**Carved oak sideboard, 1890s revival style**

**Who and why**
- For owners of period dining rooms who serve from a sideboard and keep cutlery and crockery in it.
- One wide drawer over a lockable two-door cupboard, a serving top, and a raised display shelf with a carved crest.

**Space and delivery**
- At most 1,700 mm high, 1,250 wide and 650 deep.
- Goes up a staircase in loads no taller than 1,000 mm, through a 700 mm doorway.
- The display shelf comes off without tools, with a lift of 25 mm or less.
- Total mass 80 kg or less.

**Use**
- Serving height 800 to 1,000 mm, with at least 300 mm clear under the display shelf.
- Loads: serving top 40 kg, display shelf 15 kg, cupboard floor 30 kg, cupboard shelf 25 kg, drawer 10 kg.
- No shelf sags more than 3 mm, creep included.
- A 100 N forward pull on the display shelf must not tip it off.
- The loaded drawer opens at least 300 mm, needs 50 N or less over its whole travel, and survives a 200 N pull when fully open.
- Doors open at least 90 degrees.

**Surroundings**
- Heated room, 35 to 65% relative humidity over the year. Nothing may split or bind.
- It must still look of its period with doors and drawer open.

**Business**
- 60 a year, to order.
- Works cost €2,000 or less.
- We are a mid-sized furniture maker with panel saws, a veneer press, steam bending, CNC routers, upholstery, lathes, spray finishing and carvers by the hour. Outside suppliers offer glass, stone, sheet metal, plastics, machining, castings and cabinet fittings.

---

**Two loads, and a shelf that mustn't tip**

The staircase settles the first question. A one-piece sideboard with a shelf and crest over a serving top is far taller than 1,000 mm, so it has to split. I split it at the worktop. The base is then 895 mm high, which is also the serving height, and 565 mm deep, so it passes a 700 mm doorway. The upper unit stands on two turned columns in front and two posts with a panelled back behind, 345 mm clear under the shelf.

I could use the whole space allowed, but width costs stiffness and mass. The cupboard shelf is pine, 380 deep and 24 thick, and spans 967 mm between its cleats. With all 25 kg stacked in the middle its sag is 250 N × 967³ / (48 × 10,000 × 438,000) = 1.1 mm, and creep may double that to about 2.2 mm. A 20 mm shelf would save 0.8 kg but reach 3.7 mm. At 1,250 mm overall even the 24 mm shelf would sag about 3.3 mm in time, which is too much. I settle on 1,105 wide, 565 deep and 1,520 high.

How is the upper unit held? Loose dowels alone would be simplest. A 100 N pull at the shelf's top edge, 375 mm above the worktop, gives 37.5 N·m. The unit's own weight, roughly 18 kg, only just balances that, so there is no margin. I keep two 10 mm dowels under the rear posts to locate it, standing 15 mm into the worktop, and add two M6 wing screws. They come up from the drawer space through the kickers and worktop into the column bases. The bases are 118 mm square, so each screw works 59 mm behind the front edge: 37.5 / (2 × 0.059) = about 320 N each, with the weight ignored. The column's 20 mm spigot then sees about 22 MPa in bending.

**Wood that moves**

Between 35 and 65% humidity oak moves about 1.5% across the grain. A solid side 500 mm deep would move 7.5 mm against the rails fixed across it. So each side is a mitred frame of 24 × 88 mm oak round a loose panel. The panel is 343 mm across the grain and moves 5.1 mm in a year. It has 2.5 mm free at each edge, so it must be fitted at middling humidity. Brads at the middle of its ends keep it centred. The door panels and upper back panel float in the same way.

The worktop is 27 mm thick, screwed tight to the front rail and through slots in the rear rail. The two rows are 460 mm apart, which means 6.9 mm of movement, and the slots allow nearly 12 mm. The wing screws pass through 10 mm holes in the kickers, so they can travel with the top.

**Doors behind pilasters**

The carved corner pilasters stand 40 mm in front of the stiles, and the doors lie behind them. With ordinary butt hinges at the door's edge, the panel moulding, 12 mm proud, would have to fit into about 5 mm beside the pilaster at 90 degrees. It can't. I use cranked pivot hinges with the pin 34 mm in from the edge, which widens that gap to 31 mm. The price is that an open door stands some 50 mm inside the doorway. A brown leather pad on each pilaster ends the swing at 103 degrees, where a rubber bumper would look out of its period.

The meeting gap is 3 mm. Each door has 201 mm of stile width, quarter-sawn to halve its movement, so two doors need up to 3 mm over a year. A centre pilaster glued to the right door covers the gap. The lock throws its bolt 10 mm: 3 across the gap and 7 on to a striking plate behind the left door, which is bolted into the floor.

**The drawer's last 86 mm**

Telescopic steel runners would meet the 50 N easily, but they show as soon as the drawer opens. I choose waxed beech sides running on the oak rails of the waist frame, with beech guides and kickers. The drawer weighs an estimated 6.0 kg with its brass pull, so with its load it weighs 157 N. At a friction of 0.2 it starts at 31 N.

Further out, its centre of mass passes the case's front edge and the rear ends press up on the kickers. To keep more of the drawer in the case, the sides run 66 mm past the drawer's back and are 494 mm long. At 302 mm out, 227 mm is still guided and the centre of mass is about 72 mm outside: 31 × (1 + 2 × 72/227) = 51 N. If the sides ended at the back, it would be 60 N.

A beech turn button on the drawer's back stops it at 302 mm, against a beech block glued behind the top front rail. The block is 86 mm deep and swells by less than 1 mm, so 300 mm is always there. Without it the drawer would run on to 388 mm, where the pull is about 100 N. Turned level, the button lets the drawer out, which also gives access to the wing screws. A 200 N pull bends the button to about 30 MPa at its screw hole and the drawer's back to about 8 MPa.

**Making sixty a year**

Hand carving would give deeper relief, but at €2,000 it can't be paid for on this many faces. The ornament is cut on the router, 2 mm deep on the drawer front, the door panels and the crest's tablet and scrolls, deeper in the shell and on the pilasters, without undercuts and with inside corners left round. Raised bosses, buttons and rosettes are turned separately and pegged in, which gives height without thick blanks. Columns and front feet are turned, and the columns' flutes are routed with the column indexed. Mouldings are run as sticks and mitred.

The show wood is oak. Elsewhere I use pine for the rear feet, stained to match, and for the cleats, cupboard shelf and rear rails, beech for the drawer's sides and back, the guides and the kickers, and oak-faced plywood for floor, back, dust board and drawer bottom. The drawer pull's plate and bail are sand-cast brass, since a permanent die would never pay at 60 sets. Its two machine screws and their washers would show inside the drawer's front, so each is hidden by a turned oak cap, held by a spot of glue and easily prised off. Lock, hinges, bolt, leather pads, screws and dowels are bought.

**Putting it together**

The plinth is glued first, with feet, floor and lower pivot sockets. The sides follow with their pilasters, then the waist frame round its dust board, then friezes, rails, the drawer's stop and the worktop. The doors are hung in the finished case: the lower pivot leaf is set in its socket, the door slides in against it, the upper leaf rises in its notch until its pin is in the socket, and both are screwed from inside. Next come the cupboard shelf, the upper unit with its wing screws, and the drawer. The back goes on last.

**Against the brief**

- Space: met, 1,520 × 1,105 × 565 mm.
- Delivery: met. The base is 895 mm high and 565 deep, the upper unit 640 high with its locating dowels.
- Shelf removal: met, a 15 mm lift after two wing screws are undone by hand.
- Mass: **missed**, an estimated 89 kg against 80. Solid oak in nearly all the show parts is the main cause.
- Serving height and clearance: met, 895 and 345 mm.
- Loads and sag: met by calculation, against 3 mm. The cupboard shelf is the worst: with all 25 kg stacked in the middle it sags 1.1 mm at once and about 2.2 with creep. The same sum gives the worktop 0.9 mm at once (40 kg, 1,007 mm span) and the display shelf 0.3 (15 kg, 912 mm between columns). The 18 mm plywood floor spans 484 mm from front to back and sags about 0.6 under 30 kg, at a modulus of 5,000 MPa. Creep may double these too. The drawer's 6 mm bottom sees only about 1 MPa with 10 kg spread over it.
- 100 N on the display shelf: to be tested, at about 320 N per screw.
- Drawer travel: met, 302 mm.
- Drawer pull: **missed**. It reaches 51 N at the stop while the slides are waxed, and more as the wax wears off.
- 200 N on the open drawer: to be tested.
- Doors: met, 103 degrees, and the cupboard locks.
- Humidity: to be tested through a year. The margins rely on assembly at middling humidity and on quarter-sawn door stiles.
- Period look when open: met. The doors stop on leather, and oak caps hide the pull's screws and washers.
- Cost: not costed. Router carving, hidden pine, beech and plywood, sand castings and bought fittings serve it, but parts and hours must be priced against the €2,000 before release.

**What comes next**

The model that follows has neither of these changes yet. Both hold up its release.

1. Put hidden polyethylene slip strips where the drawer slides, instead of wax. For 50 N at the stop they must slide on the oak rails and beech kickers at a friction of 0.19 or less, which a trial has to show first. They must also be let into the drawer's sides, which have only 1 mm to spare under the kickers. Then measure the pull.
2. Take out about 9 kg. Worktop and display shelf, some 20 kg of oak, need a light core under oak veneer, and a weight list must show what else follows.

design.py (build123d, millimetres) builds the pieces and their assembly, and ends with product, the parts list, where each made piece names the folder of its shop programs. Its other words: bodies: what moves as one, the first standing still; joins: how the copies of a body hold; joints: a tree, each at 0 in the pose drawn; after: joints that move first; holds_by: the pair that keeps a setting, or hand, or load; lifts_off: kept on by its weight, or free to be pulled out; stops: copies that meet at the end of a range; followers: pushed along until they touch; order: each copy with the way it comes from, and how far; show: about six seconds of the product at work; comes_out: pulls right out; slack: loose by nature, but captive; pushed: stays until it is moved on; carries: the load of its use; yearly: how many are made in a year; spec: the ratings, loads, sizes and flows of such a product; turn: leaves its place by turning. Part 1 of 2:

FILE: design.py
"""Carved oak sideboard: a drawer over two doors, and a demountable upper shelf on turned columns.
The back lies at x = 0, the front faces -x, and +y is the left of someone who stands before it."""

from math import radians, sqrt, tan

from build123d import *


# A figure is a list of corners (x, y); (x, y, r) is reached by an arc, counter-clockwise if r > 0.
# An edge is a moulding from bottom to top as (inset, height), round if r > 0 and hollow if r < 0.

# Main sizes
WIDTH, DEPTH, HEIGHT, OVERHANG = 1105, 565, 1520, 25
HALF, CASE_D = WIDTH / 2 - OVERHANG, DEPTH - OVERHANG
FOOT_H, PLINTH_H, SIDE, WAIST_T = 85, 125, 500, 20
FRIEZE_H, TOP_T, POST_H, SHELF_T = 138, 27, 345, 30
FLOOR_Z = FOOT_H + PLINTH_H
MID_Z, WAIST_Z = FLOOR_Z + SIDE / 2, FLOOR_Z + SIDE
DRAWER_Z = WAIST_Z + WAIST_T
TOP_Z = DRAWER_Z + FRIEZE_H
UPPER_Z = TOP_Z + TOP_T
SHELF_Z = UPPER_Z + POST_H
CREST_Z = SHELF_Z + SHELF_T

# Joints
FIT, GLUE, FLOAT, SAWN = 0.2, 0.1, 2.5, 0.5  # a sawn edge has room in its groove or rebate
DOWEL_D, DOWEL_HOLE, SPIGOT_D, PEG_L = 8, 16, 20, 5  # holes for beech dowels to DIN 68150
LOCATOR_D, LOCATOR_L, LOCATOR_HOLE = 10, 15, 10.5
GROOVE_D, TENON_T, TENON_L = 12, 8, 24
BRAD_IN = 3.6  # a brad through the middle of each end keeps a floating panel centred
PILOT = {1.2: 1, 2.5: 1.8, 3: 2.1, 4: 2.8, 4.2: 3}  # pilot drills for brads and wood screws

# Plinth and feet
PLINTH_T, FLOOR_T, FRONT_LIP, SIDE_LIP, PLINTH_BACK_T = 28, 18, 4, 20, 22
PLINTH_FACE = [(0, OVERHANG), (17, OVERHANG), (17, 20), (20, 20), (20, 23), (36, 15, -20), (43, 8, 14), (46, 8), (46, 5), (53, 0, 9),
               (96, 0), (103, 8, 9), (103, 12), (114, 12, -6.5), (PLINTH_H, 1, 20)]
PLINTH_PINS, PLINTH_PIN_IN = (45, 85), 18
FOOT_BOARD_W, FOOT_BOARD_T, BLOCK_PINS = 100, 20, (20, 65)
BUN_IN, BLOCK_L, BLOCK_W = 24, 85, 70
BUN = [(19, 0), (22, 4, 5), (23, 12), (25, 13), (40, 30, 35), (40, 40, 9), (33, 48, 20), (31, 49), (30, 52), (27, 53), (24, 63, -10),
       (29, 73, -12), (29, FOOT_H)]

# Sides, back and inner shelf
SIDE_T, SIDE_W, PANEL_T, MITRE_PINS = 24, 88, 10, (28, 62)
INNER = HALF - SIDE_T
SIDE_PINS, STILE_PIN, PILASTER_PIN = (90, 410), 120, 185
BACK_T, BACK_LIP, BACK_Z = 6, 6, 150
BACK_SCREWS, BACK_LOW_SCREW, BACK_SIDE_SCREW = (-330, 0, 330), 170, 150
CLEAT_L, CLEAT_W, CLEAT_T, CLEAT_SCREW = 448, 30, 20, 200
INNER_SHELF_D, INNER_SHELF_T = 380, 24
DOORWAY, HEEL = 447, 6  # the stiles are chamfered behind, where the doors' heels pass

# Corner pilasters
PILASTER_W, PILASTER_T = 77, CASE_D - SIDE
PILASTER_Y = HALF - PILASTER_W / 2
SHAFT = [(17, 168), (4, 355)]
PILASTER = [(0, 0), (0, 19), (2, 21), (6, 30, 9), (11, 40, -12), (11, 76), (6, 83, -8), (6, 95, 6.5), (9, 97), (17, 108, -11),
            (13, 118, -11), (11, 121), (11, 134, 7), (14, 138), (14, 166), *SHAFT, (1, 356), (1, 364), (5, 368), (11, 377, -9),
            (3, 387, -10), (3, 390), (0, 390), (0, 440), (3, 442), (9, 456, 16), (16, 466, -10), (7, 478, -11), (5, 480), (1, 490, 10),
            (1, SIDE)]
SCALES, SCALE_PITCH, SCALE_FROM, SHAFT_MARGIN = 8, 21, 178, 9
COLLAR_IN, GLYPHS, GLYPH_Z, GLYPH_PITCH, GLYPH_D = 14, 4, 425, 17, 3
COLLAR_NOTCH = [(-1.5, 154), (1.5, 154, 1.5), (7, 165, -14), (7, 170), (-7, 170), (-7, 165), (-1.5, 154, -14)]
MEDALLION_D, MEDALLION_Z, MEDALLION_T = 34, 393, 12
CARVE, VEIN, CARVED_R = 2, 3.2, 1.3

# Waist, friezes and worktop
WAIST_W, WAIST_PINS, KICKER_W, KICKER_PINS = 105, (25, 75), 72, (130, 400)
RAIL_W, RAIL_T, RAIL_PINS = 60, 18, (15, 45)
WAIST_NOSE = [(-1, WAIST_T), (-5, 15, -6), (-5, 5, 5), (-1, 0, -6)]
DUST_T, STOP_L, STOP_W, STOP_T, DRAWER_STOP_Y, DOOR_STOP_Y = 6, 40, 20, 8, 300, 70
OPENING, BLOCK_T, BLOCK_LIP = 449, 14, 5
RAIL_FRONT, RAIL_REAR = CASE_D - BLOCK_T, BACK_T + RAIL_W
BLOCK_FIELD, BLOCK_EDGE = (58, 29), [(0, BLOCK_T), (0, 16), (4, 16), (12, 22)]
TOP_EDGE = [(2, 0), (0, 2), (0, 8), (8, 17, 10), (10, 17), (21, 24, -15), (21, TOP_T)]
TOP_SCREWS, TOP_SLOT, WASHER_T = (-380, 0, 380), 16, 1.6

# Drawer and pull
DRAWER_W, DRAWER_H, DRAWER_T, FIELD_T = 2 * OPENING - 2, FRIEZE_H - RAIL_T - 1, 20, 25
DRAWER_EDGE = [(0, 0), (0, DRAWER_T), (9, DRAWER_T), (17, 23.5, -14), (17, FIELD_T)]
DRAWER_IN, DRAWER_L, DRAWER_SIDE_T, DRAWER_BACK_T = 410, 494, 15, 18  # the sides run on past the back
TURN_Y, TURN_L, TURN_W, TURN_T = 90, 84, 20, 10  # the turn button on the back
CATCH_L, CATCH_W = 60, 86  # the block behind the top front rail, where the button stops
BOTTOM_T, BOTTOM_Y, BOTTOM_IN, BOTTOM_SCREW = 6, 10, 6, 200
TAILS, TAIL_W, TAIL_L, TAIL_T, TAIL_ANGLE, RELIEF_D = (35, 67, 99), 16, 12, 8, 8, 4
BAND_L, BAND_W, BAND_Y, BAND_BUTTON, BAND_CURLS, LOZENGE = 316, 50, 240, 87, (47, 128), 22
PULL_Z, PULL_T, BRASS_T, PULL_SPAN, PULL_OUT, GRIP_DROP = DRAWER_Z + DRAWER_H / 2, 2.5, 2, 64, 17, 43
TRUNNION_D, EYE_D, WAVE_T = 5.5, 7, 0.5
PULL_LOBES = [(0, 19, 7), (11, 16, 6), (25, 14, 6.5), (39, 13, 6.5), (53, 10, 6), (64, 8, 6.5), (78, 0, 7.5)]
PULL_EYES = [(7, 5, 2), (17, 8, 2), (31, 11, 2), (44.5, 8, 1.5), (58, 0, 2), (66, 0, 2)]
PULL_LEAVES = [(0, 0, 90), (0, 17, 90), (10, 15, 70), (17, 0, 0), (24, 13, 70), (38, 12.5, 65), (46.5, 0, 0), (52, 9, 50), (63.5, 7.5, 35),
               (77, 0, 0)]  # the middle of each, and the way it points
PULL_LEAF_L, PULL_LEAF_R = 14, 3.5
POST_TAPPED, POST_DRILLED = 8.5, 10  # tapped M4 for an ISO 7045 screw
PULL_POST = [(6, 0), (6, 2), (4, 6, -5), (4, 11), (3.5, 12.5), (2.5, 22, 5.7), (2, 23), (1.2, 26, 2.2)]
SCREW_CAP, SCREW_CAP_HOLE, SCREW_CAP_DEEP = [(10, 0), (10, 6), (0, 9, 18.5)], 13, 6  # room for the screw's head and washers

# Doors
GAP, MEET, DOOR_T, DOOR_BACK, PANEL_SUNK, DOOR_PANEL_T = 2.5, 1.5, 22, 460, 6, 12
DOOR_H, DOOR_EDGE, DOOR_FACE = SIDE - 2 * GAP, DOORWAY - GAP, DOOR_BACK + DOOR_T
GROOVE_Z = DOOR_T - PANEL_SUNK - TENON_T
PANEL_FACE = DOOR_T - PANEL_SUNK - FIT / 2
DOOR_Y, LIGHT_W, LIGHT_H = 236, 121, 160  # the panel's centre, and half the frame's opening
HINGE_STILE_W, MEET_STILE_W, DOOR_RAIL_W = DOOR_EDGE - DOOR_Y - LIGHT_W, DOOR_Y - LIGHT_W - MEET, DOOR_H / 2 - LIGHT_H
LAP, BORDER_T, BORDER_HALF, REEDS = 13, 7, DOOR_EDGE - DOOR_Y, (30, 40)
BOLECTION = [(0, 0), (LAP, 0), (LAP, FIT - PANEL_SUNK), (42, FIT - PANEL_SUNK), (42, -2.5), (35, 1, 6), (33, 1), (16, 8, -26), (16, 10),
             (3, 6, 8), (0, 4)]
BORDER = [(0, 0), (32, 0), (32, 2.5), (27, 2.5), (18, 5.5, -12), (18, BORDER_T), (5, BORDER_T), (0, BORDER_T - 5, 5)]
CORNER_BUTTON = (72, 112)
STRAPS = [[(13, 36), (17, 73, -120), (46, 101, -28.5), (73, 74, -27), (51, 52, -22), (33, 70, -18), (46, 83, -13)],
          [(0, 92), (8, 113, -45), (24, 119, -12), (30, 111, -9)], [(40, 7), (66, 12, 60), (76, 27, 14), (62, 33, 10)],
          [(64, 116), (46, 119, 30)]]
BOSS = [(34, 0), (34, 3), (32, 5, 2), (30, 5), (7, 19, 32), (4.5, 20), (0, 27, 4.8)]
COVER_W, COVER_T, COVER_SUNK, SPINE_W = 84, 28, 3, 48
COVER = [(0, 0), (0, 13), (2, 15), (6, 21, 7), (12, 28, -9), (12, 66), (6, 72, -8), (6, 82, 5.5), (12, 87, -8), (12, 93), (15, 96),
         (15, 434), (12, 436), (12, 444, 4.5), (15, 446), (15, 450), (11, 455, -6), (11, DOOR_H)]
COVER_FIELDS = [(47, 32, 26, 12), (265, 28, 322, 15)]  # height of the centre, width, length, inset of the face

# Hinges, lock and bolt
PIVOT_X, PIVOT_Y, DOOR_SWING = DOOR_FACE - 9, DOOR_EDGE - 34, 103  # bumpers on the pilasters end the swing
BUMPER_IN, BUMPER_Z = 6, 412  # on the pilaster's inner face, level with the bead of the door's moulding
PIVOT_D, PIVOT_L, PIVOT_W, PIVOT_T, PIVOT_SCREW, PIN_L = 6, 46, 14, 2, 16, 6
LEAF_L, LEAF_SCREWS = 60, [(-14, 32), (14, 32), (0, 50)]  # across the stile, and from its end
NOTCH_D, NOTCH_R = PIVOT_T + PIN_L + 1, 3.5  # an unscrewed leaf sinks into its notch until its pin is free
END_PLAY = 1  # a door stands on its lower collar; the upper socket is sunk clear of the upper one
BACKSET, LOCK_T, THROW, BIT, TALON_Y = 70, 12, 10, 12, 7
STRIKE_W, STRIKE_H, STRIKE_T, STRIKE_Z, STRIKE_SCREWS = 30, 50, 1.5, 14, [(20, -16), (20, 16)]
LOCK_STUMPS, LOCK_SCREWS = [(24, 14), (48, 14)], [(x, y) for x in (-18, 58) for y in (-28, 28)]
BOLT_Y, BOLT_OUT, BOLT_TRAVEL, BOLT_SCREWS = 30, 6, 14, [(x, y) for x in (-9, 9) for y in (22, 72)]
KEEPER, KEEPER_D = (11, 6.4), 13  # a slot in the keeper, which the bolt finds as the door swells and shrinks

# Key and escutcheon
KEY_Y, KEY_OUT, ESCUTCHEON_SCREW = -MEET - BACKSET, 37, 44
ESCUTCHEON_LOBES = [(0, 54, 5.5), (0, 44, 8), (5.5, 31, 5.5), (6, 19, 5.5), (5, 0, 6.5)]
ESCUTCHEON_EYES = [(0, 33, 2.5), (0, 23, 2.5)]

# Upper unit
COLUMN_X, COLUMN_Y, BASE_W, BASE_H, CAP_W, CAP_H = 273, 456, 118, 40, 72, 12
COLUMN_H = POST_H - BASE_H - CAP_H
WING_D, WING_L, WING_OUT, INSERT_D, INSERT_L = 6, 60, 25, 10, 25  # an M6 wing screw holds each column's base down
WING_Y = COLUMN_Y + WING_OUT
BASE_EDGE = [(0, 0), (0, 6), (3, 6), (3, 9), (8, 16, 10), (15, 23, -12), (15, 26), (19, 26), (22, 31, -7), (22, BASE_H)]
COLUMN = [(31, 0), (28, 12, 8), (24, 14), (17, 24, -11), (21, 30, -7), (24, 31), (24, 39, 4.5), (20.5, 42), (45.5, 110, 110), (45.5, 114),
          (47, 116), (47, 126, 7), (45, 127), (31, 143, 18), (31, 145), (27, 146), (21.5, 155, -10), (27, 161, -7), (31, 163),
          (31, 173, 5.5), (28, 174), (28, 177), (25.5, 178), (22, 248), (24, 250), (24, 256, 3.2), (21, 258), (21, 276), (25, 278),
          (25, 280), (34, 290, 11), (32, COLUMN_H)]
FLUTES, FLUTE_W, FLUTE_RISE = 9, 5, [(23.5, 42), (45.8, 110, 130)]
FLUTE = [(-4.5, 47), (-9, 94, -400), (0, 103, -9), (9, 94, -9), (4.5, 47, -400)]
ARCH, ARCH_W = [(-13.3, 100), (13.3, 100, -15)], 2.5  # the vein round each tongue is cut over its head only
VASE_GROOVES = [(FLUTE, FLUTE_W), (ARCH, ARCH_W)]
POST_Y, POST_W, POST_T, FLARE = 420, 66, 50, 18
POST_FOOT = [(0, 0), (0, 8), (3, 10), (7, 20, 12), (15, 29, -14), (15, 32), (FLARE, 35)]
POST_FIELD, POST_FIELD_Z, POST_FIELD_EDGE = (22, 135), 190, [(0, 0), (0, 2), (3, 2), (11, 7)]
FRAME_BACK, FRAME_Z, FRAME_W, FRAME_H = 10, 185, 355, 86  # the panel's centre over the worktop, and half the frame's opening
FRAME_PIN, SHELF_PIN = 25, 150
FIELD, FIELD_EDGE = (300, 38), [(0, 0), (0, 2), (22, 10)]
SHELF_W, SHELF_D = 1020, 332
SHELF_EDGE = [(20, 0), (20, 2), (10, 10, -11), (2, 19, 9), (2, 21), (0, 21), (0, SHELF_T)]

# Crest
TABLET_W, TABLET_H, TABLET_T, TABLET_BAND, TABLET_Y, SCROLL_T = 404, 118, 28, 40, 68, 22
TABLET_FIELD, TABLET_EDGE = (186, 36), [(0, 0), (0, 2), (6, 8)]
CREST_BASE = [(22, 0), (14, 4, -12), (14, 5.5), (8, 8, 9), (0, 8)]
CREST_PIN, TABLET_PIN, SCROLL_PINS, HOOD_PIN, ROLL_PIN = 13, 100, (50, 200), 160, 34
CORNICE_H, CORNICE_OUT, EAR_H, EAR_OUT = 27, 20, 22, 19
CORNICE_EDGE = [(18, 0), (18, 3), (9, 11, 10), (9, 14), (2, 14), (2, 20), (0, 22), (0, CORNICE_H)]
HOOD_Z = CREST_Z + TABLET_H + CORNICE_H
HOOD_R, SHELL_R, SHELL_Z = 237, 197, 36
SHELL_FLUTES, SHELL_STEP, RIB_R, HUB_R = 8, 11, 19, 8
HOOD_CENTRE = HEIGHT - HOOD_Z - HOOD_R
ROLL_X, ROLL_R, ROLL_L = 33, 14, 92
ROLL = [(11, 0), (9, 22, 100), (12, 24), (12, 29, 3), (ROLL_R, 32), (ROLL_R, 39), (12, 41), (7, 41), (7, 44), (5, ROLL_L / 2, 2)]
SCROLL = [(0, 0), (283, 0), (283, 8), (273, 30, -32), (273, 44), (254, 63, 19), (236, 50, 19), (224, 41, -12), (142, 69, -170),
          (90, 98, 600), (57, 107, 65), (0, 53, 55)]
SCROLL_VEINS = [[(9, 58), (57, 99, -48), (86, 91, -57), (138, 62, -600), (224, 32, 178), (250, 29, 140), (267, 44, 15), (254, 57, 13)]]
SPANDREL = [(56, 26), (176, 26), (176, 30, 2), (126, 49, -190), (72, 77, 500), (56, 79)]
LEAVES = [(91, 52, 24, -50), (91, 35, 22, 15), (111, 41, 20, -65), (131, 35, 22, -25)]
ROSETTE_AT, EYE_AT = (50, 53), (254, 44)
PETALS, PETAL_R, PETAL_L, PETAL_W, PETAL_Z = 8, 13, 14, 3, 5.5  # the grooves between the petals
ROSETTE = [(24, 0), (24, 3), (22, 5, 2), (19, 5), (4, 9, 32), (0, 12, 4.2)]

X, Y, Z = Vector(1, 0, 0), Vector(0, 1, 0), Vector(0, 0, 1)
REAR, FRONT, LEFT, RIGHT, UP, DOWN = X, -X, Y, -Y, Z, -Z
BOTH, CUT, ON_BASE = (1, -1), Mode.SUBTRACT, (Align.CENTER, Align.CENTER, Align.MIN)


# Features


def line(points):
    with BuildLine() as path:
        for a, b in zip(points, points[1:]):
            RadiusArc(a[:2], b[:2], -b[2]) if len(b) > 2 else Line(a[:2], b[:2])
    return path.wire()


def figure(points):
    face = Face(line(points + points[:1]))
    return face if face.normal_at().Z > 0 else -face


def slab(x0, x1, y0, y1, z0, z1, mode=Mode.ADD):
    with Locations(((x0 + x1) / 2, (y0 + y1) / 2, (z0 + z1) / 2)):
        Box(abs(x1 - x0), abs(y1 - y0), abs(z1 - z0), mode=mode)


def board(length, width, thickness):
    slab(-length / 2, length / 2, 0, width, 0, thickness)


def run(section, x0, x1, mode=Mode.ADD):
    """A section (y, z) run along X."""
    extrude(Plane.YZ.offset(x0) * figure(section), x1 - x0, dir=X, mode=mode)


def mitre(x, inward):
    split(bisect_by=Plane((x, 0, 0), z_dir=inward))


def bore(points, way, d=DOWEL_D, depth=DOWEL_HOLE):
    with Locations(*[Plane(p, z_dir=way) for p in points]):
        Cylinder(d / 2, depth, align=ON_BASE, mode=CUT)


def countersink(points, way, screw, depth):
    with Locations(*[Plane(p, z_dir=-way) for p in points]):
        CounterSinkHole(screw / 2 + 0.25, screw + 0.1, depth, 90)


def sink(sketch, plane, depth):
    """A figure sunk into the face that lies in the plane."""
    extrude(plane.offset(-depth) * sketch, depth + 20, dir=plane.z_dir, mode=CUT)


def moulded(half_x, half_y, edge):
    """A block with the edge mitred round its four sides."""
    with BuildPart() as block:
        for plane, half, reach, mode in ((Plane.XZ, half_x, half_y, Mode.ADD), (Plane.YZ, half_y, half_x, Mode.INTERSECT)):
            with BuildSketch(plane):
                add(figure([(0, edge[0][1]), *[(half - inset, *rest) for inset, *rest in edge], (0, edge[-1][1])]))
                mirror(about=Plane.YZ)
            extrude(amount=reach + 1, both=True, mode=mode)
    return block.part


def flat_backed(half_x, depth, edge):
    """The edge runs along the front (+Y) and returns at both ends."""
    add(moulded(half_x, depth, edge))
    split(bisect_by=Plane.ZX)


def turned(profile, below=(), above=()):
    """A profile (radius, height) revolved about Z, with its spigots."""
    points = [*below, *profile, *above]
    ends = [(0, p[1]) for p in (points[-1], points[0]) if p[0]]
    revolve(Plane.XZ * figure(points + ends), Axis.Z)


def spigot(d, z0, z1):
    return [((d - GLUE) / 2, z0), ((d - GLUE) / 2, z1)]


def quartered(circles):
    return {(sx * x, sy * y, r) for x, y, r in circles for sx in BOTH for sy in BOTH}


def discs(circles, mode=Mode.ADD):
    for x, y, r in sorted(circles):
        with Locations((x, y)):
            Circle(r, mode=mode)


def blunt(sketch):
    # the cutter leaves the pointed corners of a sunk figure round
    loops = [wire.order_edges() for wire in sketch.wires()]
    tips = [b @ 0 for loop in loops for a, b in zip(loop, loop[1:] + loop) if (a % 1).dot(b % 0) < -0.2]
    fillet([sketch.vertices().sort_by_distance(tip)[0] for tip in tips], CARVED_R)


def face_at(z):
    return Plane.XY.offset(z)


def front_at(y):
    return Plane((0, y, 0), x_dir=-X, z_dir=Y)


# Plinth and feet


def plinth_rail(x0, x1, lip, mitres):
    """Z points outward from the face of the case. Rebates take the floor above and the foot boards below."""
    rebate = PLINTH_H - FLOOR_T
    run([*PLINTH_FACE, (PLINTH_H, -lip), (rebate, -lip), (rebate, -PLINTH_T), (FOOT_BOARD_T, -PLINTH_T), (FOOT_BOARD_T, 0), (0, 0)], x0, x1)
    for x, s in mitres:
        mitre(x, Z - s * X)
        bore([(x - s * PLINTH_PIN_IN, y, -PLINTH_PIN_IN) for y in PLINTH_PINS], Z - s * X)


def make_plinth_front():
    with BuildPart() as p:
        plinth_rail(-WIDTH / 2, WIDTH / 2, FRONT_LIP, [(s * HALF, s) for s in BOTH])
    return p.part


def make_plinth_right():
    with BuildPart() as p:
        plinth_rail(-DEPTH, 0, SIDE_LIP, [(-CASE_D, -1)])
        slab(-BACK_T - PLINTH_BACK_T, 0, 0, PLINTH_H, -PLINTH_T, -BACK_LIP, CUT)
        bore([(-x, PLINTH_H, -SIDE_T / 2) for x in SIDE_PINS], -Y)
    return p.part


def make_plinth_left():
    return mirror(make_plinth_right(), Plane.YZ)


def make_plinth_back():
    with BuildPart() as p:
        board(2 * (HALF - BACK_LIP), PLINTH_H - FLOOR_T - FOOT_BOARD_T, PLINTH_BACK_T)
        bore([(x, BACK_LOW_SCREW - FOOT_H - FOOT_BOARD_T, 0) for x in BACK_SCREWS], Z, PILOT[3], PLINTH_BACK_T)
    return p.part


def make_foot_board():  # joins the feet to the plinth
    with BuildPart() as p:
        slab(-CASE_D, 0, 0, FOOT_BOARD_W, -FOOT_BOARD_T / 2, FOOT_BOARD_T / 2)
        bore([(BUN_IN - CASE_D, BUN_IN, FOOT_BOARD_T / 2)], -Z, SPIGOT_D, FOOT_BOARD_T)
        bore([(-x, BLOCK_W / 2, FOOT_BOARD_T / 2) for x in BLOCK_PINS], -Z, depth=FOOT_BOARD_T)
    return p.part

def make_bun_foot():
    with BuildPart() as p:
        turned(BUN, above=spigot(SPIGOT_D, FOOT_H, FOOT_H + FOOT_BOARD_T - 1))
    return p.part


def make_block_foot():
    with BuildPart() as p:
        slab(-BLOCK_L, 0, -BLOCK_W / 2, BLOCK_W / 2, 0, FOOT_H)
        fillet(p.edges().filter_by(Axis.X), 3)
        bore([(-x, 0, FOOT_H) for x in BLOCK_PINS], -Z)
    return p.part


def plate_seat(centre, way, depth):
    """A recess for a socket plate or the keeper, with pilots for its screws."""
    with BuildSketch(Plane(centre, x_dir=X, z_dir=way)) as seat:
        SlotOverall(PIVOT_L + FIT, PIVOT_W + FIT)
    extrude(seat.sketch, depth, dir=way, mode=CUT)
    bore([centre + X * k * PIVOT_SCREW for k in BOTH], way, PILOT[3], depth + 14)


def pivot_seats(z, way, depth):
    for s in BOTH:
        plate_seat(Vector(s * PIVOT_Y, PIVOT_X, z), way, depth)
        bore([(s * PIVOT_Y, PIVOT_X, z)], way, PIVOT_D + 1, PIN_L + 2)

def make_floor():
    half = HALF - SIDE_LIP - SAWN
    with BuildPart() as p:
        slab(-half, half, BACK_T, CASE_D - FRONT_LIP - SAWN, 0, FLOOR_T)
        pivot_seats(FLOOR_T, -Z, PIVOT_T)
        plate_seat(Vector(BOLT_Y, DOOR_BACK - BOLT_OUT, FLOOR_T), -Z, PIVOT_T)
        with BuildSketch(face_at(FLOOR_T)):
            with Locations((BOLT_Y, DOOR_BACK - BOLT_OUT)):
                SlotOverall(KEEPER[0] + 1, KEEPER[1] + 1)
        extrude(amount=-KEEPER_D, mode=CUT)
    return p.part


# Sides


def side_member():
    """Mitred at both ends; Y runs from the outer edge to the panel groove, Z from the inner face outward."""
    board(SIDE, SIDE_W, SIDE_T)
    slab(-SIDE, SIDE, SIDE_W - GROOVE_D, SIDE_W, (SIDE_T - PANEL_T) / 2, (SIDE_T + PANEL_T) / 2, CUT)
    for s in BOTH:
        mitre(s * SIDE / 2, -s * X - Y)
        bore([(s * (SIDE / 2 - y), y, SIDE_T / 2) for y in MITRE_PINS], -s * X - Y)


def make_side_rail():
    with BuildPart() as p:
        side_member()
        bore([(x - SIDE / 2, 0, SIDE_T / 2) for x in SIDE_PINS], Y)
        bore([(0, SIDE_W - BRAD_IN, 0)], Z, PILOT[1.2], SIDE_T / 2)
        for s in BOTH:
            slab(s * (SIDE / 2 - BACK_T), s * SIDE, 0, SIDE_W, 0, SIDE_T - BACK_LIP, CUT)
    return p.part


def make_side_front():
    with BuildPart() as p:
        side_member()
        bore([(s * STILE_PIN, SIDE_T / 2, 0) for s in BOTH], Z)
        bore([(0, SIDE / 2 - CLEAT_SCREW, 0)], Z, PILOT[4], 21)
    return p.part


def make_side_rear():
    with BuildPart() as p:
        side_member()
        slab(-SIDE, SIDE, 0, BACK_T, 0, SIDE_T - BACK_LIP, CUT)
        bore([(s * BACK_SIDE_SCREW, BACK_T, (SIDE_T - BACK_LIP) / 2) for s in BOTH], Y, PILOT[3], 20)
        bore([(0, SIDE / 2 - CLEAT_SCREW, 0)], Z, PILOT[4], 21)
    return p.part


def make_side_panel():
    size = SIDE - 2 * (SIDE_W - GROOVE_D)
    with BuildPart() as p:
        Box(size - 2 * SAWN, size - 2 * FLOAT, PANEL_T - FIT)
        bore([(s * (SIDE / 2 - SIDE_W + BRAD_IN), 0, -PANEL_T / 2) for s in BOTH], Z, PILOT[1.2], PANEL_T)
    return p.part


def make_front_stile():
    with BuildPart() as p:
        slab(-SIDE / 2, SIDE / 2, 0, INNER - DOORWAY, -SIDE_T, 0)
        chamfer(p.edges().filter_by(Axis.X).group_by(Axis.Y)[-1].sort_by(Axis.Z)[0], HEEL)
        bore([(s * STILE_PIN, 0, -SIDE_T / 2) for s in BOTH], Y)
        bore([(s * PILASTER_PIN, INNER - PILASTER_Y, 0) for s in BOTH], -Z)
    return p.part


def shaft_inset(z):
    (i0, z0), (i1, z1) = SHAFT
    return i0 + (i1 - i0) * (z - z0) / (z1 - z0)


def scale_floor(k):
    return round(PILASTER_T - shaft_inset(SCALE_FROM + (k - 0.8) * SCALE_PITCH) - 1, 1)


def make_pilaster():
    def half(z):
        return PILASTER_W / 2 - shaft_inset(z) - SHAFT_MARGIN

    with BuildPart() as p:
        flat_backed(PILASTER_W / 2, PILASTER_T, PILASTER)
        for k in range(SCALES):  # a sunk field of hanging scales, each a step above the last
            z = SCALE_FROM + (k + 1) * SCALE_PITCH
            tip = [(half(z) - 3, z), (3 - half(z), z, -half(z) + 2)] if k < SCALES - 1 else []
            field = [(-half(SCALE_FROM), SCALE_FROM), (half(SCALE_FROM), SCALE_FROM), (half(z), z), *tip, (-half(z), z)]
            sink(figure(field), front_at(scale_floor(k)), 0)
        with BuildSketch(mode=Mode.PRIVATE) as glyphs:
            with Locations((0, GLYPH_Z)), GridLocations(GLYPH_PITCH, 0, GLYPHS, 1):
                SlotOverall(14, 6, rotation=90)
        sink(glyphs.sketch, front_at(PILASTER_T), GLYPH_D)
        notch = Face(line(COLLAR_NOTCH))  # parts the collar's leaves; its point keeps the cutter's radius
        collar_x, collar_y = PILASTER_W / 2 - COLLAR_IN, PILASTER_T - COLLAR_IN
        for s in BOTH:
            sink(notch, Plane((s * collar_x / 3, collar_y, 0), x_dir=-X, z_dir=Y), CARVE)
            sink(notch, Plane((s * collar_x, collar_y / 2, 0), x_dir=s * Y, z_dir=s * X), CARVE)
        bore([(0, PILASTER_T, MEDALLION_Z)], -Y, MEDALLION_D, MEDALLION_T)
        bore([(0, 0, SIDE / 2 + s * PILASTER_PIN) for s in BOTH], Y)
    return p.part


def make_medallion():
    r = (MEDALLION_D - GLUE) / 2
    with BuildPart() as p:
        turned([(r, 0), (r, MEDALLION_T), (11, MEDALLION_T), (0, MEDALLION_T + 7, 12.5)])
    return p.part


def make_cleat():  # carries the inner shelf
    with BuildPart() as p:
        Box(CLEAT_L, CLEAT_W, CLEAT_T, align=ON_BASE)
        countersink([(s * CLEAT_SCREW, 0, CLEAT_T) for s in BOTH], -Z, 4, CLEAT_T)
    return p.part


def make_inner_shelf():
    with BuildPart() as p:
        board(2 * INNER - 2, INNER_SHELF_D, INNER_SHELF_T)
    return p.part


def back_screws():
    rails = (BACK_LOW_SCREW, WAIST_Z + WAIST_T / 2, TOP_Z - RAIL_T / 2)
    sides = [(s * (INNER + (SIDE_T - BACK_LIP) / 2), MID_Z + k * BACK_SIDE_SCREW) for s in BOTH for k in BOTH]
    return [(y, z) for y in BACK_SCREWS for z in rails] + sides


def make_back():
    with BuildPart() as p:
        board(2 * (HALF - BACK_LIP - SAWN), TOP_Z - BACK_Z - SAWN, BACK_T)
        countersink([(y, z - BACK_Z, BACK_T) for y, z in back_screws()], -Z, 3, BACK_T)
    return p.part


# Waist frame, friezes and worktop


def dust_groove(edge):
    slab(-WIDTH, WIDTH, edge - GROOVE_D, edge, (WAIST_T - DUST_T - FIT) / 2, (WAIST_T + DUST_T + FIT) / 2, CUT)


def waist_rail(x0, x1, mitres):
    """Y runs inward from the face of the case. The drawer slides on these rails."""
    run([(WAIST_W, 0), (WAIST_W, WAIST_T), *WAIST_NOSE], x0, x1)
    dust_groove(WAIST_W)
    for x, s in mitres:
        mitre(x, -s * X - Y)
        bore([(x - s * y, y, WAIST_T / 2) for y in WAIST_PINS], -s * X - Y)


def make_waist_front():
    with BuildPart() as p:
        waist_rail(-WIDTH / 2, WIDTH / 2, [(s * HALF, s) for s in BOTH])
        add(p.part.moved(Pos(0, CASE_D, 0) * Rot(0, 0, 180)), mode=Mode.REPLACE)
        pivot_seats(0, Z, PIVOT_T + END_PLAY)
    return p.part


def make_waist_side():
    with BuildPart() as p:
        waist_rail(-DEPTH, 0, [(-CASE_D, -1)])
        bore([(-x, SIDE_T / 2, WAIST_T) for x in SIDE_PINS], -Z, depth=WAIST_T)
        with BuildSketch():  # room for the back
            with Locations((0, BACK_LIP - 4)):
                RectangleRounded(2 * BACK_T, 2 * WAIST_W, 4, align=(Align.CENTER, Align.MIN))
        extrude(amount=WAIST_T, mode=CUT)
    return p.part


def make_waist_back():  # its tenons fill the ends of the side rails' grooves
    half = HALF - WAIST_W
    with BuildPart() as p:
        board(2 * half, RAIL_W, WAIST_T)
        slab(SAWN - half - GROOVE_D, half + GROOVE_D - SAWN, 0, RAIL_W, (WAIST_T - DUST_T) / 2, (WAIST_T + DUST_T) / 2)
        dust_groove(RAIL_W)
        bore([(x, 0, WAIST_T / 2) for x in BACK_SCREWS], Y, PILOT[3], 20)
    return p.part


def make_dust_board():  # shuts the cupboard off from the drawer
    tongue = GROOVE_D - FLOAT
    with BuildPart() as p:
        board(2 * (HALF - WAIST_W + tongue), CASE_D - WAIST_W - RAIL_REAR + 2 * tongue, DUST_T)
    return p.part


def make_stop_block():  # stops the drawer and the doors flush
    with BuildPart() as p:
        board(STOP_L, STOP_W, STOP_T)
    return p.part


def make_guide():  # keeps the drawer straight
    with BuildPart() as p:
        board(RAIL_FRONT - RAIL_REAR, INNER - OPENING, RAIL_T)
    return p.part


def frieze_pins():
    return {"front": [RAIL_FRONT - x for x in RAIL_PINS], "rear": [RAIL_REAR - x for x in RAIL_PINS], "kicker": KICKER_PINS}


def make_frieze_right():
    with BuildPart() as p:
        slab(BLOCK_LIP - CASE_D, 0, 0, FRIEZE_H, 0, SIDE_T)
        slab(-BACK_T, 0, 0, FRIEZE_H, 0, SIDE_T - BACK_LIP, CUT)
        bore([(-x, 0, SIDE_T / 2) for x in SIDE_PINS], Y)
        bore([(-x, FRIEZE_H - RAIL_T / 2, 0) for row in frieze_pins().values() for x in row], Z)
    return p.part


def make_frieze_left():
    return mirror(make_frieze_right(), Plane.YZ)


def make_frieze_block():
    half = (HALF - OPENING) / 2
    with BuildPart() as p:
        Box(FRIEZE_H, 2 * half, BLOCK_T, align=ON_BASE)
        add(moulded(*BLOCK_FIELD, BLOCK_EDGE))
        slab(-FRIEZE_H, FRIEZE_H, half - SIDE_T, half, 0, BLOCK_T - BLOCK_LIP, CUT)
    return p.part


def top_rail():
    board(2 * INNER, RAIL_W, RAIL_T)
    for s in BOTH:
        bore([(s * INNER, y, RAIL_T / 2) for y in RAIL_PINS], -s * X)


def make_top_front_rail():
    with BuildPart() as p:
        top_rail()
        countersink([(x, RAIL_W / 2, 0) for x in TOP_SCREWS], Z, 4, RAIL_T)
    return p.part


def make_top_rear_rail():  # slots let the worktop swell and shrink
    with BuildPart() as p:
        top_rail()
        bore([(x, 0, RAIL_T / 2) for x in BACK_SCREWS], Y, PILOT[3], 20)
        with BuildSketch():
            with Locations([(x, RAIL_W / 2) for x in TOP_SCREWS]):
                SlotOverall(TOP_SLOT, 6.5, rotation=90)
        extrude(amount=RAIL_T, mode=CUT)
    return p.part


def make_kicker():  # keeps the open drawer from tipping
    with BuildPart() as p:
        slab(RAIL_W - RAIL_FRONT, -RAIL_REAR, 0, KICKER_W, -RAIL_T / 2, RAIL_T / 2)
        bore([(-x, 0, 0) for x in KICKER_PINS], Y)
        bore([(-COLUMN_X, INNER - WING_Y, -RAIL_T / 2)], Z, WING_D + 4, RAIL_T)  # the wing screw moves with the worktop
    return p.part


def make_worktop():
    with BuildPart() as p:
        flat_backed(WIDTH / 2, DEPTH, TOP_EDGE)
        bore([(s * (POST_Y + POST_W / 2), POST_T / 2, TOP_T) for s in BOTH], -Z, LOCATOR_HOLE, LOCATOR_L + 1)
        bore([(s * WING_Y, COLUMN_X, 0) for s in BOTH], Z, WING_D + 2, TOP_T)
        bore([(x, RAIL_FRONT - RAIL_W / 2, 0) for x in TOP_SCREWS], Z, PILOT[4], 23)
        bore([(x, RAIL_REAR - RAIL_W / 2, 0) for x in TOP_SCREWS], Z, PILOT[4.2], 21)
    return p.part


# Drawer


def band(width):
    """The ground of a strapwork band: a lozenge between two rings, curls, and fishtail ends."""
    h, end = width / 2, BAND_L / 2
    with BuildSketch() as ground:
        Rectangle(BAND_L, width)
        Rectangle(BAND_L, width / 3, mode=CUT)
        add(figure([(h + 7, 0), (0, h + 3), (-h - 7, 0), (0, -h - 3)]), mode=CUT)
        discs(quartered([(BAND_BUTTON, 0, h - 4), *[(x, h / 2, h / 3.4) for x in BAND_CURLS]]), CUT)
        discs(quartered([(x + 1, h / 2 + 0.5, 2.2) for x in BAND_CURLS]))
        for s in BOTH:
            add(figure([(s * (end - h - 3), 0), (s * end, h + 3), (s * end, -h - 3)]), mode=CUT)
            add(figure([(s * (end - h + 9), 0), (s * end, h - 9), (s * end, 9 - h)]))
        blunt(ground.sketch_local)
    return ground.sketch


def peg_holes(points, z):
    bore([(*xy, z) for xy in points], -Z, depth=PEG_L + 1)


def dovetail_sockets():
    """Lapped sockets in the inner face, at z = 0, as the dovetail cutter leaves them."""
    with BuildSketch(Plane((0, 0, TAIL_L), x_dir=X, z_dir=-Z)) as floors:
        with Locations([(s * DRAWER_W / 2, -y) for s in BOTH for y in TAILS]):
            SlotCenterToCenter(2 * TAIL_T, TAIL_W)
    extrude(floors.sketch, TAIL_L, taper=TAIL_ANGLE, mode=CUT)


def make_drawer_front():
    mid = DRAWER_H / 2
    with BuildPart() as p:
        add(Pos(0, mid) * moulded(DRAWER_W / 2, mid, DRAWER_EDGE))
        for s in BOTH:
            sink(Pos(s * BAND_Y, mid) * band(BAND_W), face_at(FIELD_T), CARVE)
        peg_holes([(s * BAND_Y + k * BAND_BUTTON, mid) for s in BOTH for k in BOTH], FIELD_T)
        bore([(s * PULL_SPAN / 2, mid, FIELD_T) for s in BOTH], -Z, 4.5, FIELD_T)
        dovetail_sockets()
        with BuildSketch():
            with Locations((0, BOTTOM_Y + (BOTTOM_T + FIT) / 2)):
                SlotOverall(DRAWER_W - 8, BOTTOM_T + FIT)
        extrude(amount=BOTTOM_IN, mode=CUT)
    return p.part


def tail_root():
    return TAIL_W / 2 - GLUE - TAIL_L * tan(radians(TAIL_ANGLE))


def tail_reliefs():
    return [(0, y + k * tail_root()) for y in TAILS for k in BOTH]


def tails():
    tip, root, end = GLUE - TAIL_L, tail_root(), TAIL_W / 2 - GLUE
    return [[(0, y - root), (tip, y - end), (tip, y + end), (0, y + root)] for y in TAILS]


def make_drawer_side():  # the left one: X runs back from the front, Z from the outer face inward
    floor = DRAWER_SIDE_T - BOTTOM_IN
    with BuildPart() as p:
        slab(0, DRAWER_L, 0, DRAWER_H, 0, DRAWER_SIDE_T)
        for tail in tails():
            extrude(figure(tail), TAIL_T)
        bore([(*xy, 0) for xy in tail_reliefs()], Z, RELIEF_D, DRAWER_SIDE_T)
        slab(0, DRAWER_L, BOTTOM_Y, BOTTOM_Y + BOTTOM_T + FIT, floor, DRAWER_SIDE_T, CUT)
        slab(DRAWER_IN - GLUE, DRAWER_IN + DRAWER_BACK_T + GLUE, BOTTOM_Y, DRAWER_H, floor, DRAWER_SIDE_T, CUT)
    return p.part


def make_drawer_side_right():
    return mirror(make_drawer_side(), Plane.YZ)


def make_drawer_back():  # housed in the sides
    half = DRAWER_W / 2 - DRAWER_SIDE_T + BOTTOM_IN
    with BuildPart() as p:
        slab(-half, half, BOTTOM_Y + BOTTOM_T, DRAWER_H - 4, 0, DRAWER_BACK_T)
        bore([(s * BOTTOM_SCREW, BOTTOM_Y + BOTTOM_T, DRAWER_BACK_T / 2) for s in BOTH], Y, PILOT[3], 20)
        bore([(0, TURN_Y, 0)], Z, PILOT[4], DRAWER_BACK_T)
    return p.part


def make_drawer_stop():  # its grain runs along the rail that it is glued to
    with BuildPart() as p:
        board(CATCH_L, CATCH_W, RAIL_T)
    return p.part


def make_turn_button():
    """Upright, it stops the drawer at the block behind the top front rail; turned level on its snug screw, it lets the drawer out."""
    with BuildPart() as p:
        Box(TURN_L, TURN_W, TURN_T, align=ON_BASE)
        countersink([(0, 0, TURN_T)], -Z, 4, TURN_T)
    return p.part


def make_drawer_bottom():
    with BuildPart() as p:
        board(DRAWER_W - 2 * (DRAWER_SIDE_T - BOTTOM_IN) - 1, DRAWER_BACK_T + DRAWER_IN + BOTTOM_IN - 0.5, BOTTOM_T)
        countersink([(s * BOTTOM_SCREW, DRAWER_BACK_T / 2, 0) for s in BOTH], Z, 3, BOTTOM_T)
    return p.part


def make_button():
    with BuildPart() as p:
        turned([(9, 0), (9, 1.5), (0, 7, 10.2)], spigot(DOWEL_D, -PEG_L, 0))
    return p.part


def make_lozenge():
    with BuildPart() as p:
        add(moulded(LOZENGE / 2, LOZENGE / 2, [(0, 0), (0, 2), (LOZENGE / 2 - 1, 6)]))
    return p.part


def pull_casting():
    half = PULL_LEAF_L / 2
    with BuildPart() as leaf:
        revolve(figure([(half, 0), (half, 0.5), (-half, 0.5, half**2 / (2 * PULL_LEAF_R - 1) + PULL_LEAF_R / 2), (-half, 0)]), Axis.X)
    leaves = {(sx * x, sy * y, sx * sy * angle % 180) for x, y, angle in PULL_LEAVES for sx in BOTH for sy in BOTH}
    with BuildPart() as p:
        with BuildSketch():
            add(figure([(76, -4), (76, 4), (-76, 4, 220), (-76, -4)]))
            mirror(about=Plane.XZ)
            discs(quartered(PULL_LOBES))
        extrude(amount=PULL_T)
        with Locations([Pos(x, y, PULL_T - 0.6) * Rot(0, 0, angle) for x, y, angle in sorted(leaves)]):
            add(leaf.part)
        split(bisect_by=Plane.XY)
    return p.part


def make_pull_plate():  # its piercings are drilled
    with BuildPart() as p:
        add(pull_casting())
        with BuildSketch():
            discs(quartered([*PULL_EYES, (PULL_SPAN / 2, 0, 2.25)]))
        extrude(amount=PULL_T, mode=CUT)
    return p.part


def make_pull_post():
    with BuildPart() as p:
        turned(PULL_POST)
        bore([(0, 0, 0)], Z, 4, POST_TAPPED)
        bore([(0, 0, 0)], Z, 3.3, POST_DRILLED)
        bore([(-6, 0, PULL_OUT)], X, EYE_D, 12)
    return p.part

def make_screw_cap():  # hides a screw of the pull inside the drawer
    with BuildPart() as p:
        turned(SCREW_CAP)
        bore([(0, 0, 0)], Z, SCREW_CAP_HOLE, SCREW_CAP_DEEP)
    return p.part


def make_bail():
    """Hangs from two trunnions on the X axis; every section is round about the parting, z = 0."""
    post, pin = PULL_SPAN / 2, TRUNNION_D / 2
    with BuildLine() as path:
        bend = RadiusArc((post - 10, 0), (post - 6, -17.5), -14)
        TangentArc(bend @ 1, (post - 1, -GRIP_DROP), tangent=bend % 1)
    arm = path.wire()
    with BuildPart() as p:
        sweep(Plane(arm @ 0, z_dir=arm % 0) * Face(Wire.make_circle(3.5)), arm)
        for t, r in ((0, 4.5), (0.55, 4.8), (1, 5.5)):
            with Locations(arm @ t):
                Sphere(r)
        revolve(figure([(post - 10, 0), (post + 5, 0), (post + 5 - pin, pin, pin), (post - 10, pin)]), Axis.X)
        mirror(about=Plane.YZ)
        beads = [(post - 1, 3.8), (23, 4), (17, 5, 3.6), (6, 6.5, 14), (-6, 6.5, 12), (-17, 5, 14), (-23, 4, 3.6), (1 - post, 3.8)]
        revolve(Pos(0, -GRIP_DROP) * figure([(post - 1, 0), *beads, (1 - post, 0)]), Axis((0, -GRIP_DROP, 0), X))
    return p.part


# Frames and panels of the doors and the upper back


def grooved(length, width):
    """Y runs outward from the grooved edge, Z from the back to the face."""
    board(length, width, DOOR_T)
    slab(-length, length, 0, GROOVE_D, GROOVE_Z, GROOVE_Z + TENON_T, CUT)


def mortised(length, width, light):
    grooved(length, width)
    with BuildSketch(Plane.XZ) as slots:
        with Locations([(s * length / 2, GROOVE_Z + TENON_T / 2) for s in BOTH]):
            SlotCenterToCenter(length - 2 * (light + GROOVE_D), TENON_T)
    extrude(slots.sketch, TENON_L, dir=Y, mode=CUT)


def tenoned(light, width):
    grooved(2 * light, width)
    slab(0.5 - light - TENON_L, light + TENON_L - 0.5, GROOVE_D, width, GROOVE_Z + FIT / 2, GROOVE_Z + TENON_T - FIT / 2)
    bore([(0, BRAD_IN, 0)], Z, PILOT[1.2], GROOVE_Z)

def floating(along, across):
    """The face is at z = 0; the back is rebated to leave a tongue all round."""
    x, y = along + GROOVE_D - SAWN, across + GROOVE_D - FLOAT
    slab(-x, x, -y, y, FIT - TENON_T, 0)
    slab(3 - along, along - 3, 3 - across, across - 3, -DOOR_PANEL_T, 0)
    bore([(s * (along + BRAD_IN), 0, 0) for s in BOTH], -Z, PILOT[1.2], TENON_T)


def stick(section, half):
    with BuildPart() as p:
        run(section, -half, half)
        for s in BOTH:
            mitre(s * half, -s * X - Y)
    return p.part


def make_hinge_stile():
    pivot = PIVOT_Y - DOOR_Y - LIGHT_W
    with BuildPart() as p:
        mortised(DOOR_H, HINGE_STILE_W, LIGHT_H)
        with BuildSketch():  # the pins' leaves reach into notches behind the border
            with Locations([(s * DOOR_H / 2, pivot) for s in BOTH]):
                RectangleRounded(2 * NOTCH_D, PIVOT_L + 2 * NOTCH_R, NOTCH_R)
        extrude(amount=DOOR_T, mode=CUT)
        bore([(s * (DOOR_H / 2 - v), pivot + u, 0) for s in BOTH for u, v in LEAF_SCREWS], Z, PILOT[3], 15)
    return p.part


def keyhole():
    with BuildSketch() as hole:
        Circle(3.5)
        with Locations((0, -BIT / 2)):
            SlotOverall(BIT + 2, 4.4, rotation=90)
    return hole.sketch


def make_lock_stile():  # X points up
    key = MEET_STILE_W - BACKSET
    with BuildPart() as p:
        mortised(DOOR_H, MEET_STILE_W, LIGHT_H)
        with BuildSketch():
            with Locations((2 - BIT / 2, key)):
                SlotCenterToCenter(BIT - 2, 7)
        extrude(amount=DOOR_T, mode=CUT)
        bore([(y, key + x, 0) for x, y in LOCK_SCREWS], Z, PILOT[3], 15)
        bore([(s * ESCUTCHEON_SCREW, key, DOOR_T) for s in BOTH], -Z, PILOT[2.5], 12)
    return p.part


def make_bolt_stile():  # X points down
    with BuildPart() as p:
        mortised(DOOR_H, MEET_STILE_W, LIGHT_H)
        bore([(DOOR_H / 2 - y, DOOR_Y - LIGHT_W - BOLT_Y + x, 0) for x, y in BOLT_SCREWS], Z, PILOT[3], 15)
        bore([(-STRIKE_Z - v, MEET_STILE_W - u, 0) for u, v in STRIKE_SCREWS], Z, PILOT[3], 15)
    return p.part


def make_door_bottom_rail():
    with BuildPart() as p:
        tenoned(LIGHT_W, DOOR_RAIL_W)
    return p.part


def make_door_top_rail():
    with BuildPart() as p:
        tenoned(LIGHT_W, DOOR_RAIL_W)
        with BuildSketch(mode=Mode.PRIVATE) as reeds:
            with Locations([(0, y) for y in REEDS]):
                SlotOverall(2 * LIGHT_W - 6, 5)
        sink(reeds.sketch, face_at(DOOR_T), CARVE)
    return p.part


def corner_buttons():
    return [(sx * CORNER_BUTTON[0], sy * CORNER_BUTTON[1]) for sx in BOTH for sy in BOTH]


def make_door_panel():  # the grain runs up, along Y
    with BuildSketch() as ground:
        Rectangle(LIGHT_W - 33, LIGHT_H - 32, align=Align.MIN)
        for strap in STRAPS:
            SlotArc(line(strap), 9, mode=CUT)
        discs([(0, 0, 44), (47, 73, 11), (*CORNER_BUTTON, 12)], CUT)
        mirror(about=Plane.YZ)
        mirror(about=Plane.XZ)
        blunt(ground.sketch_local)
    with BuildPart() as p:
        floating(LIGHT_H, LIGHT_W)
        add(p.part.moved(Rot(0, 0, 90)), mode=Mode.REPLACE)
        sink(ground.sketch, face_at(0), CARVE)
        peg_holes([(0, 0), *corner_buttons()], 0)
    return p.part


def make_boss():
    with BuildPart() as p:
        turned(BOSS, spigot(DOWEL_D, -PEG_L, 0))
    return p.part


def make_door_moulding_long():
    return stick(BOLECTION, LIGHT_H + LAP)


def make_door_moulding_short():
    return stick(BOLECTION, LIGHT_W + LAP)


def make_border_long():
    return stick(BORDER, DOOR_H / 2)


def make_border_short():
    return stick(BORDER, BORDER_HALF)


def make_centre_pilaster():
    """Glued to the right door, it laps the left one and covers the gap between them."""
    with BuildPart() as p:
        flat_backed(COVER_W / 2, COVER_T, COVER)
        slab(-SPINE_W / 2, SPINE_W / 2, -BORDER_T, 0, 0, DOOR_H)
        for z, width, length, inset in COVER_FIELDS:
            with BuildSketch(mode=Mode.PRIVATE) as field:
                with Locations((0, z)):
                    RectangleRounded(width, length, 3.5)
            sink(field.sketch, front_at(COVER_T - inset), COVER_SUNK)
    return p.part


def make_escutcheon():
    with BuildPart() as p:
        with BuildSketch():
            Rectangle(14, 2 * ESCUTCHEON_SCREW)
            discs(quartered(ESCUTCHEON_LOBES))
            discs(quartered(ESCUTCHEON_EYES), CUT)
            add(keyhole(), mode=CUT)
        extrude(amount=BRASS_T)
        countersink([(0, s * ESCUTCHEON_SCREW, BRASS_T) for s in BOTH], -Z, 2.5, BRASS_T)
    return p.part


# Upper unit


def vase_path(corners):
    """The centre of a round groove about one tongue of the vase, wrapped onto its curve."""
    rise, points = line(FLUTE_RISE).edge(), []
    for y, z, _ in line(corners).positions([k / 40 for k in range(41)]):
        r = rise.arc_center.X + sqrt(rise.radius**2 - (z - rise.arc_center.Y) ** 2)
        points.append(Vector(sqrt(r**2 - y**2), y, z))
    return Edge.make_spline(points)


def make_column():
    with BuildPart() as grooves:
        for corners, width in VASE_GROOVES:
            path = vase_path(corners)
            sweep(Plane(path @ 0, z_dir=path % 0) * Face(Wire.make_circle(width / 2)), path)
            with Locations(path @ 0, path @ 1):
                Sphere(width / 2)
    with BuildPart() as p:
        turned(COLUMN, spigot(SPIGOT_D, 1 - BASE_H, 0), spigot(SPIGOT_D, COLUMN_H, COLUMN_H + CAP_H + DOWEL_HOLE - 1))
        with PolarLocations(0, FLUTES, 180 / FLUTES):
            add(grooves.part, mode=CUT)
    return p.part


def make_column_base():
    with BuildPart() as p:
        add(moulded(BASE_W / 2, BASE_W / 2, BASE_EDGE))
        bore([(0, 0, BASE_H)], -Z, SPIGOT_D, BASE_H)
        bore([(0, WING_OUT, 0)], Z, INSERT_D - 2, INSERT_L + 6)
    return p.part


def make_column_cap():
    with BuildPart() as p:
        Box(CAP_W, CAP_W, CAP_H, align=ON_BASE)
        bore([(0, 0, CAP_H)], -Z, SPIGOT_D, CAP_H)
    return p.part


def make_post_left():
    with BuildPart() as p:
        flat_backed(POST_W + FLARE, POST_T + FLARE, [*POST_FOOT, (FLARE, POST_H)])
        split(bisect_by=Plane.YZ)
        add(Pos(POST_W / 2, 0, POST_FIELD_Z) * (front_at(POST_T) * moulded(*POST_FIELD, POST_FIELD_EDGE)))
        bore([(0, FRAME_BACK + DOOR_T / 2, z) for z in (FRAME_PIN, POST_H - FRAME_PIN)], X)
        bore([(POST_W / 2, POST_T / 2, POST_H)], -Z)
        bore([(POST_W / 2, POST_T / 2, 0)], Z, LOCATOR_D, 25)
    return p.part


def make_post_right():
    return mirror(make_post_left(), Plane.YZ)


def upper_rail(width):
    mortised(2 * POST_Y, width, FRAME_W)
    for s in BOTH:
        bore([(s * POST_Y, width - FRAME_PIN, DOOR_T / 2)], -s * X)


def make_upper_top_rail():
    width = POST_H - FRAME_Z - FRAME_H
    with BuildPart() as p:
        upper_rail(width)
        bore([(s * SHELF_PIN, width, DOOR_T / 2) for s in BOTH], -Y)
    return p.part


def make_upper_bottom_rail():
    width = FRAME_Z - FRAME_H
    with BuildPart() as p:
        upper_rail(width)
        run([(width, DOOR_T), *[(width - h, DOOR_T + FLARE - inset, *r) for inset, h, *r in POST_FOOT]], -POST_Y, POST_Y)
    return p.part


def make_upper_stile():
    with BuildPart() as p:
        tenoned(FRAME_H, POST_Y - FRAME_W)
    return p.part


def make_upper_panel():
    with BuildPart() as p:
        floating(FRAME_W, FRAME_H)
        add(moulded(*FIELD, FIELD_EDGE))
    return p.part


def make_upper_moulding_long():
    return stick(BOLECTION, FRAME_W + LAP)


def make_upper_moulding_short():
    return stick(BOLECTION, FRAME_H + LAP)


def make_upper_shelf():
    with BuildPart() as p:
        flat_backed(SHELF_W / 2, SHELF_D, SHELF_EDGE)
        for s in BOTH:
            bore([(s * COLUMN_Y, COLUMN_X, 0)], Z, SPIGOT_D)
            bore([(s * (POST_Y + POST_W / 2), POST_T / 2, 0), (s * SHELF_PIN, FRAME_BACK + DOOR_T / 2, 0)], Z)
            bore([(s * x, CREST_PIN, SHELF_T) for x in (TABLET_PIN, *[TABLET_W / 2 + x for x in SCROLL_PINS])], -Z)
    return p.part


def crest_base(face, x0, x1):
    run([(0, face), *[(y, face + z, *r) for y, z, *r in CREST_BASE]], x0, x1)


def make_tablet():
    face = TABLET_T + TABLET_EDGE[-1][1]
    with BuildPart() as p:
        board(TABLET_W, TABLET_H, TABLET_T)
        crest_base(TABLET_T, -TABLET_W / 2, TABLET_W / 2)
        add(Pos(0, TABLET_Y, TABLET_T) * moulded(*TABLET_FIELD, TABLET_EDGE))
        sink(Pos(0, TABLET_Y) * band(TABLET_BAND), face_at(face), CARVE)
        peg_holes([(s * BAND_BUTTON, TABLET_Y) for s in BOTH], face)
        for y, way in ((0, Y), (TABLET_H, -Y)):
            bore([(s * TABLET_PIN, y, CREST_PIN) for s in BOTH], way)
    return p.part
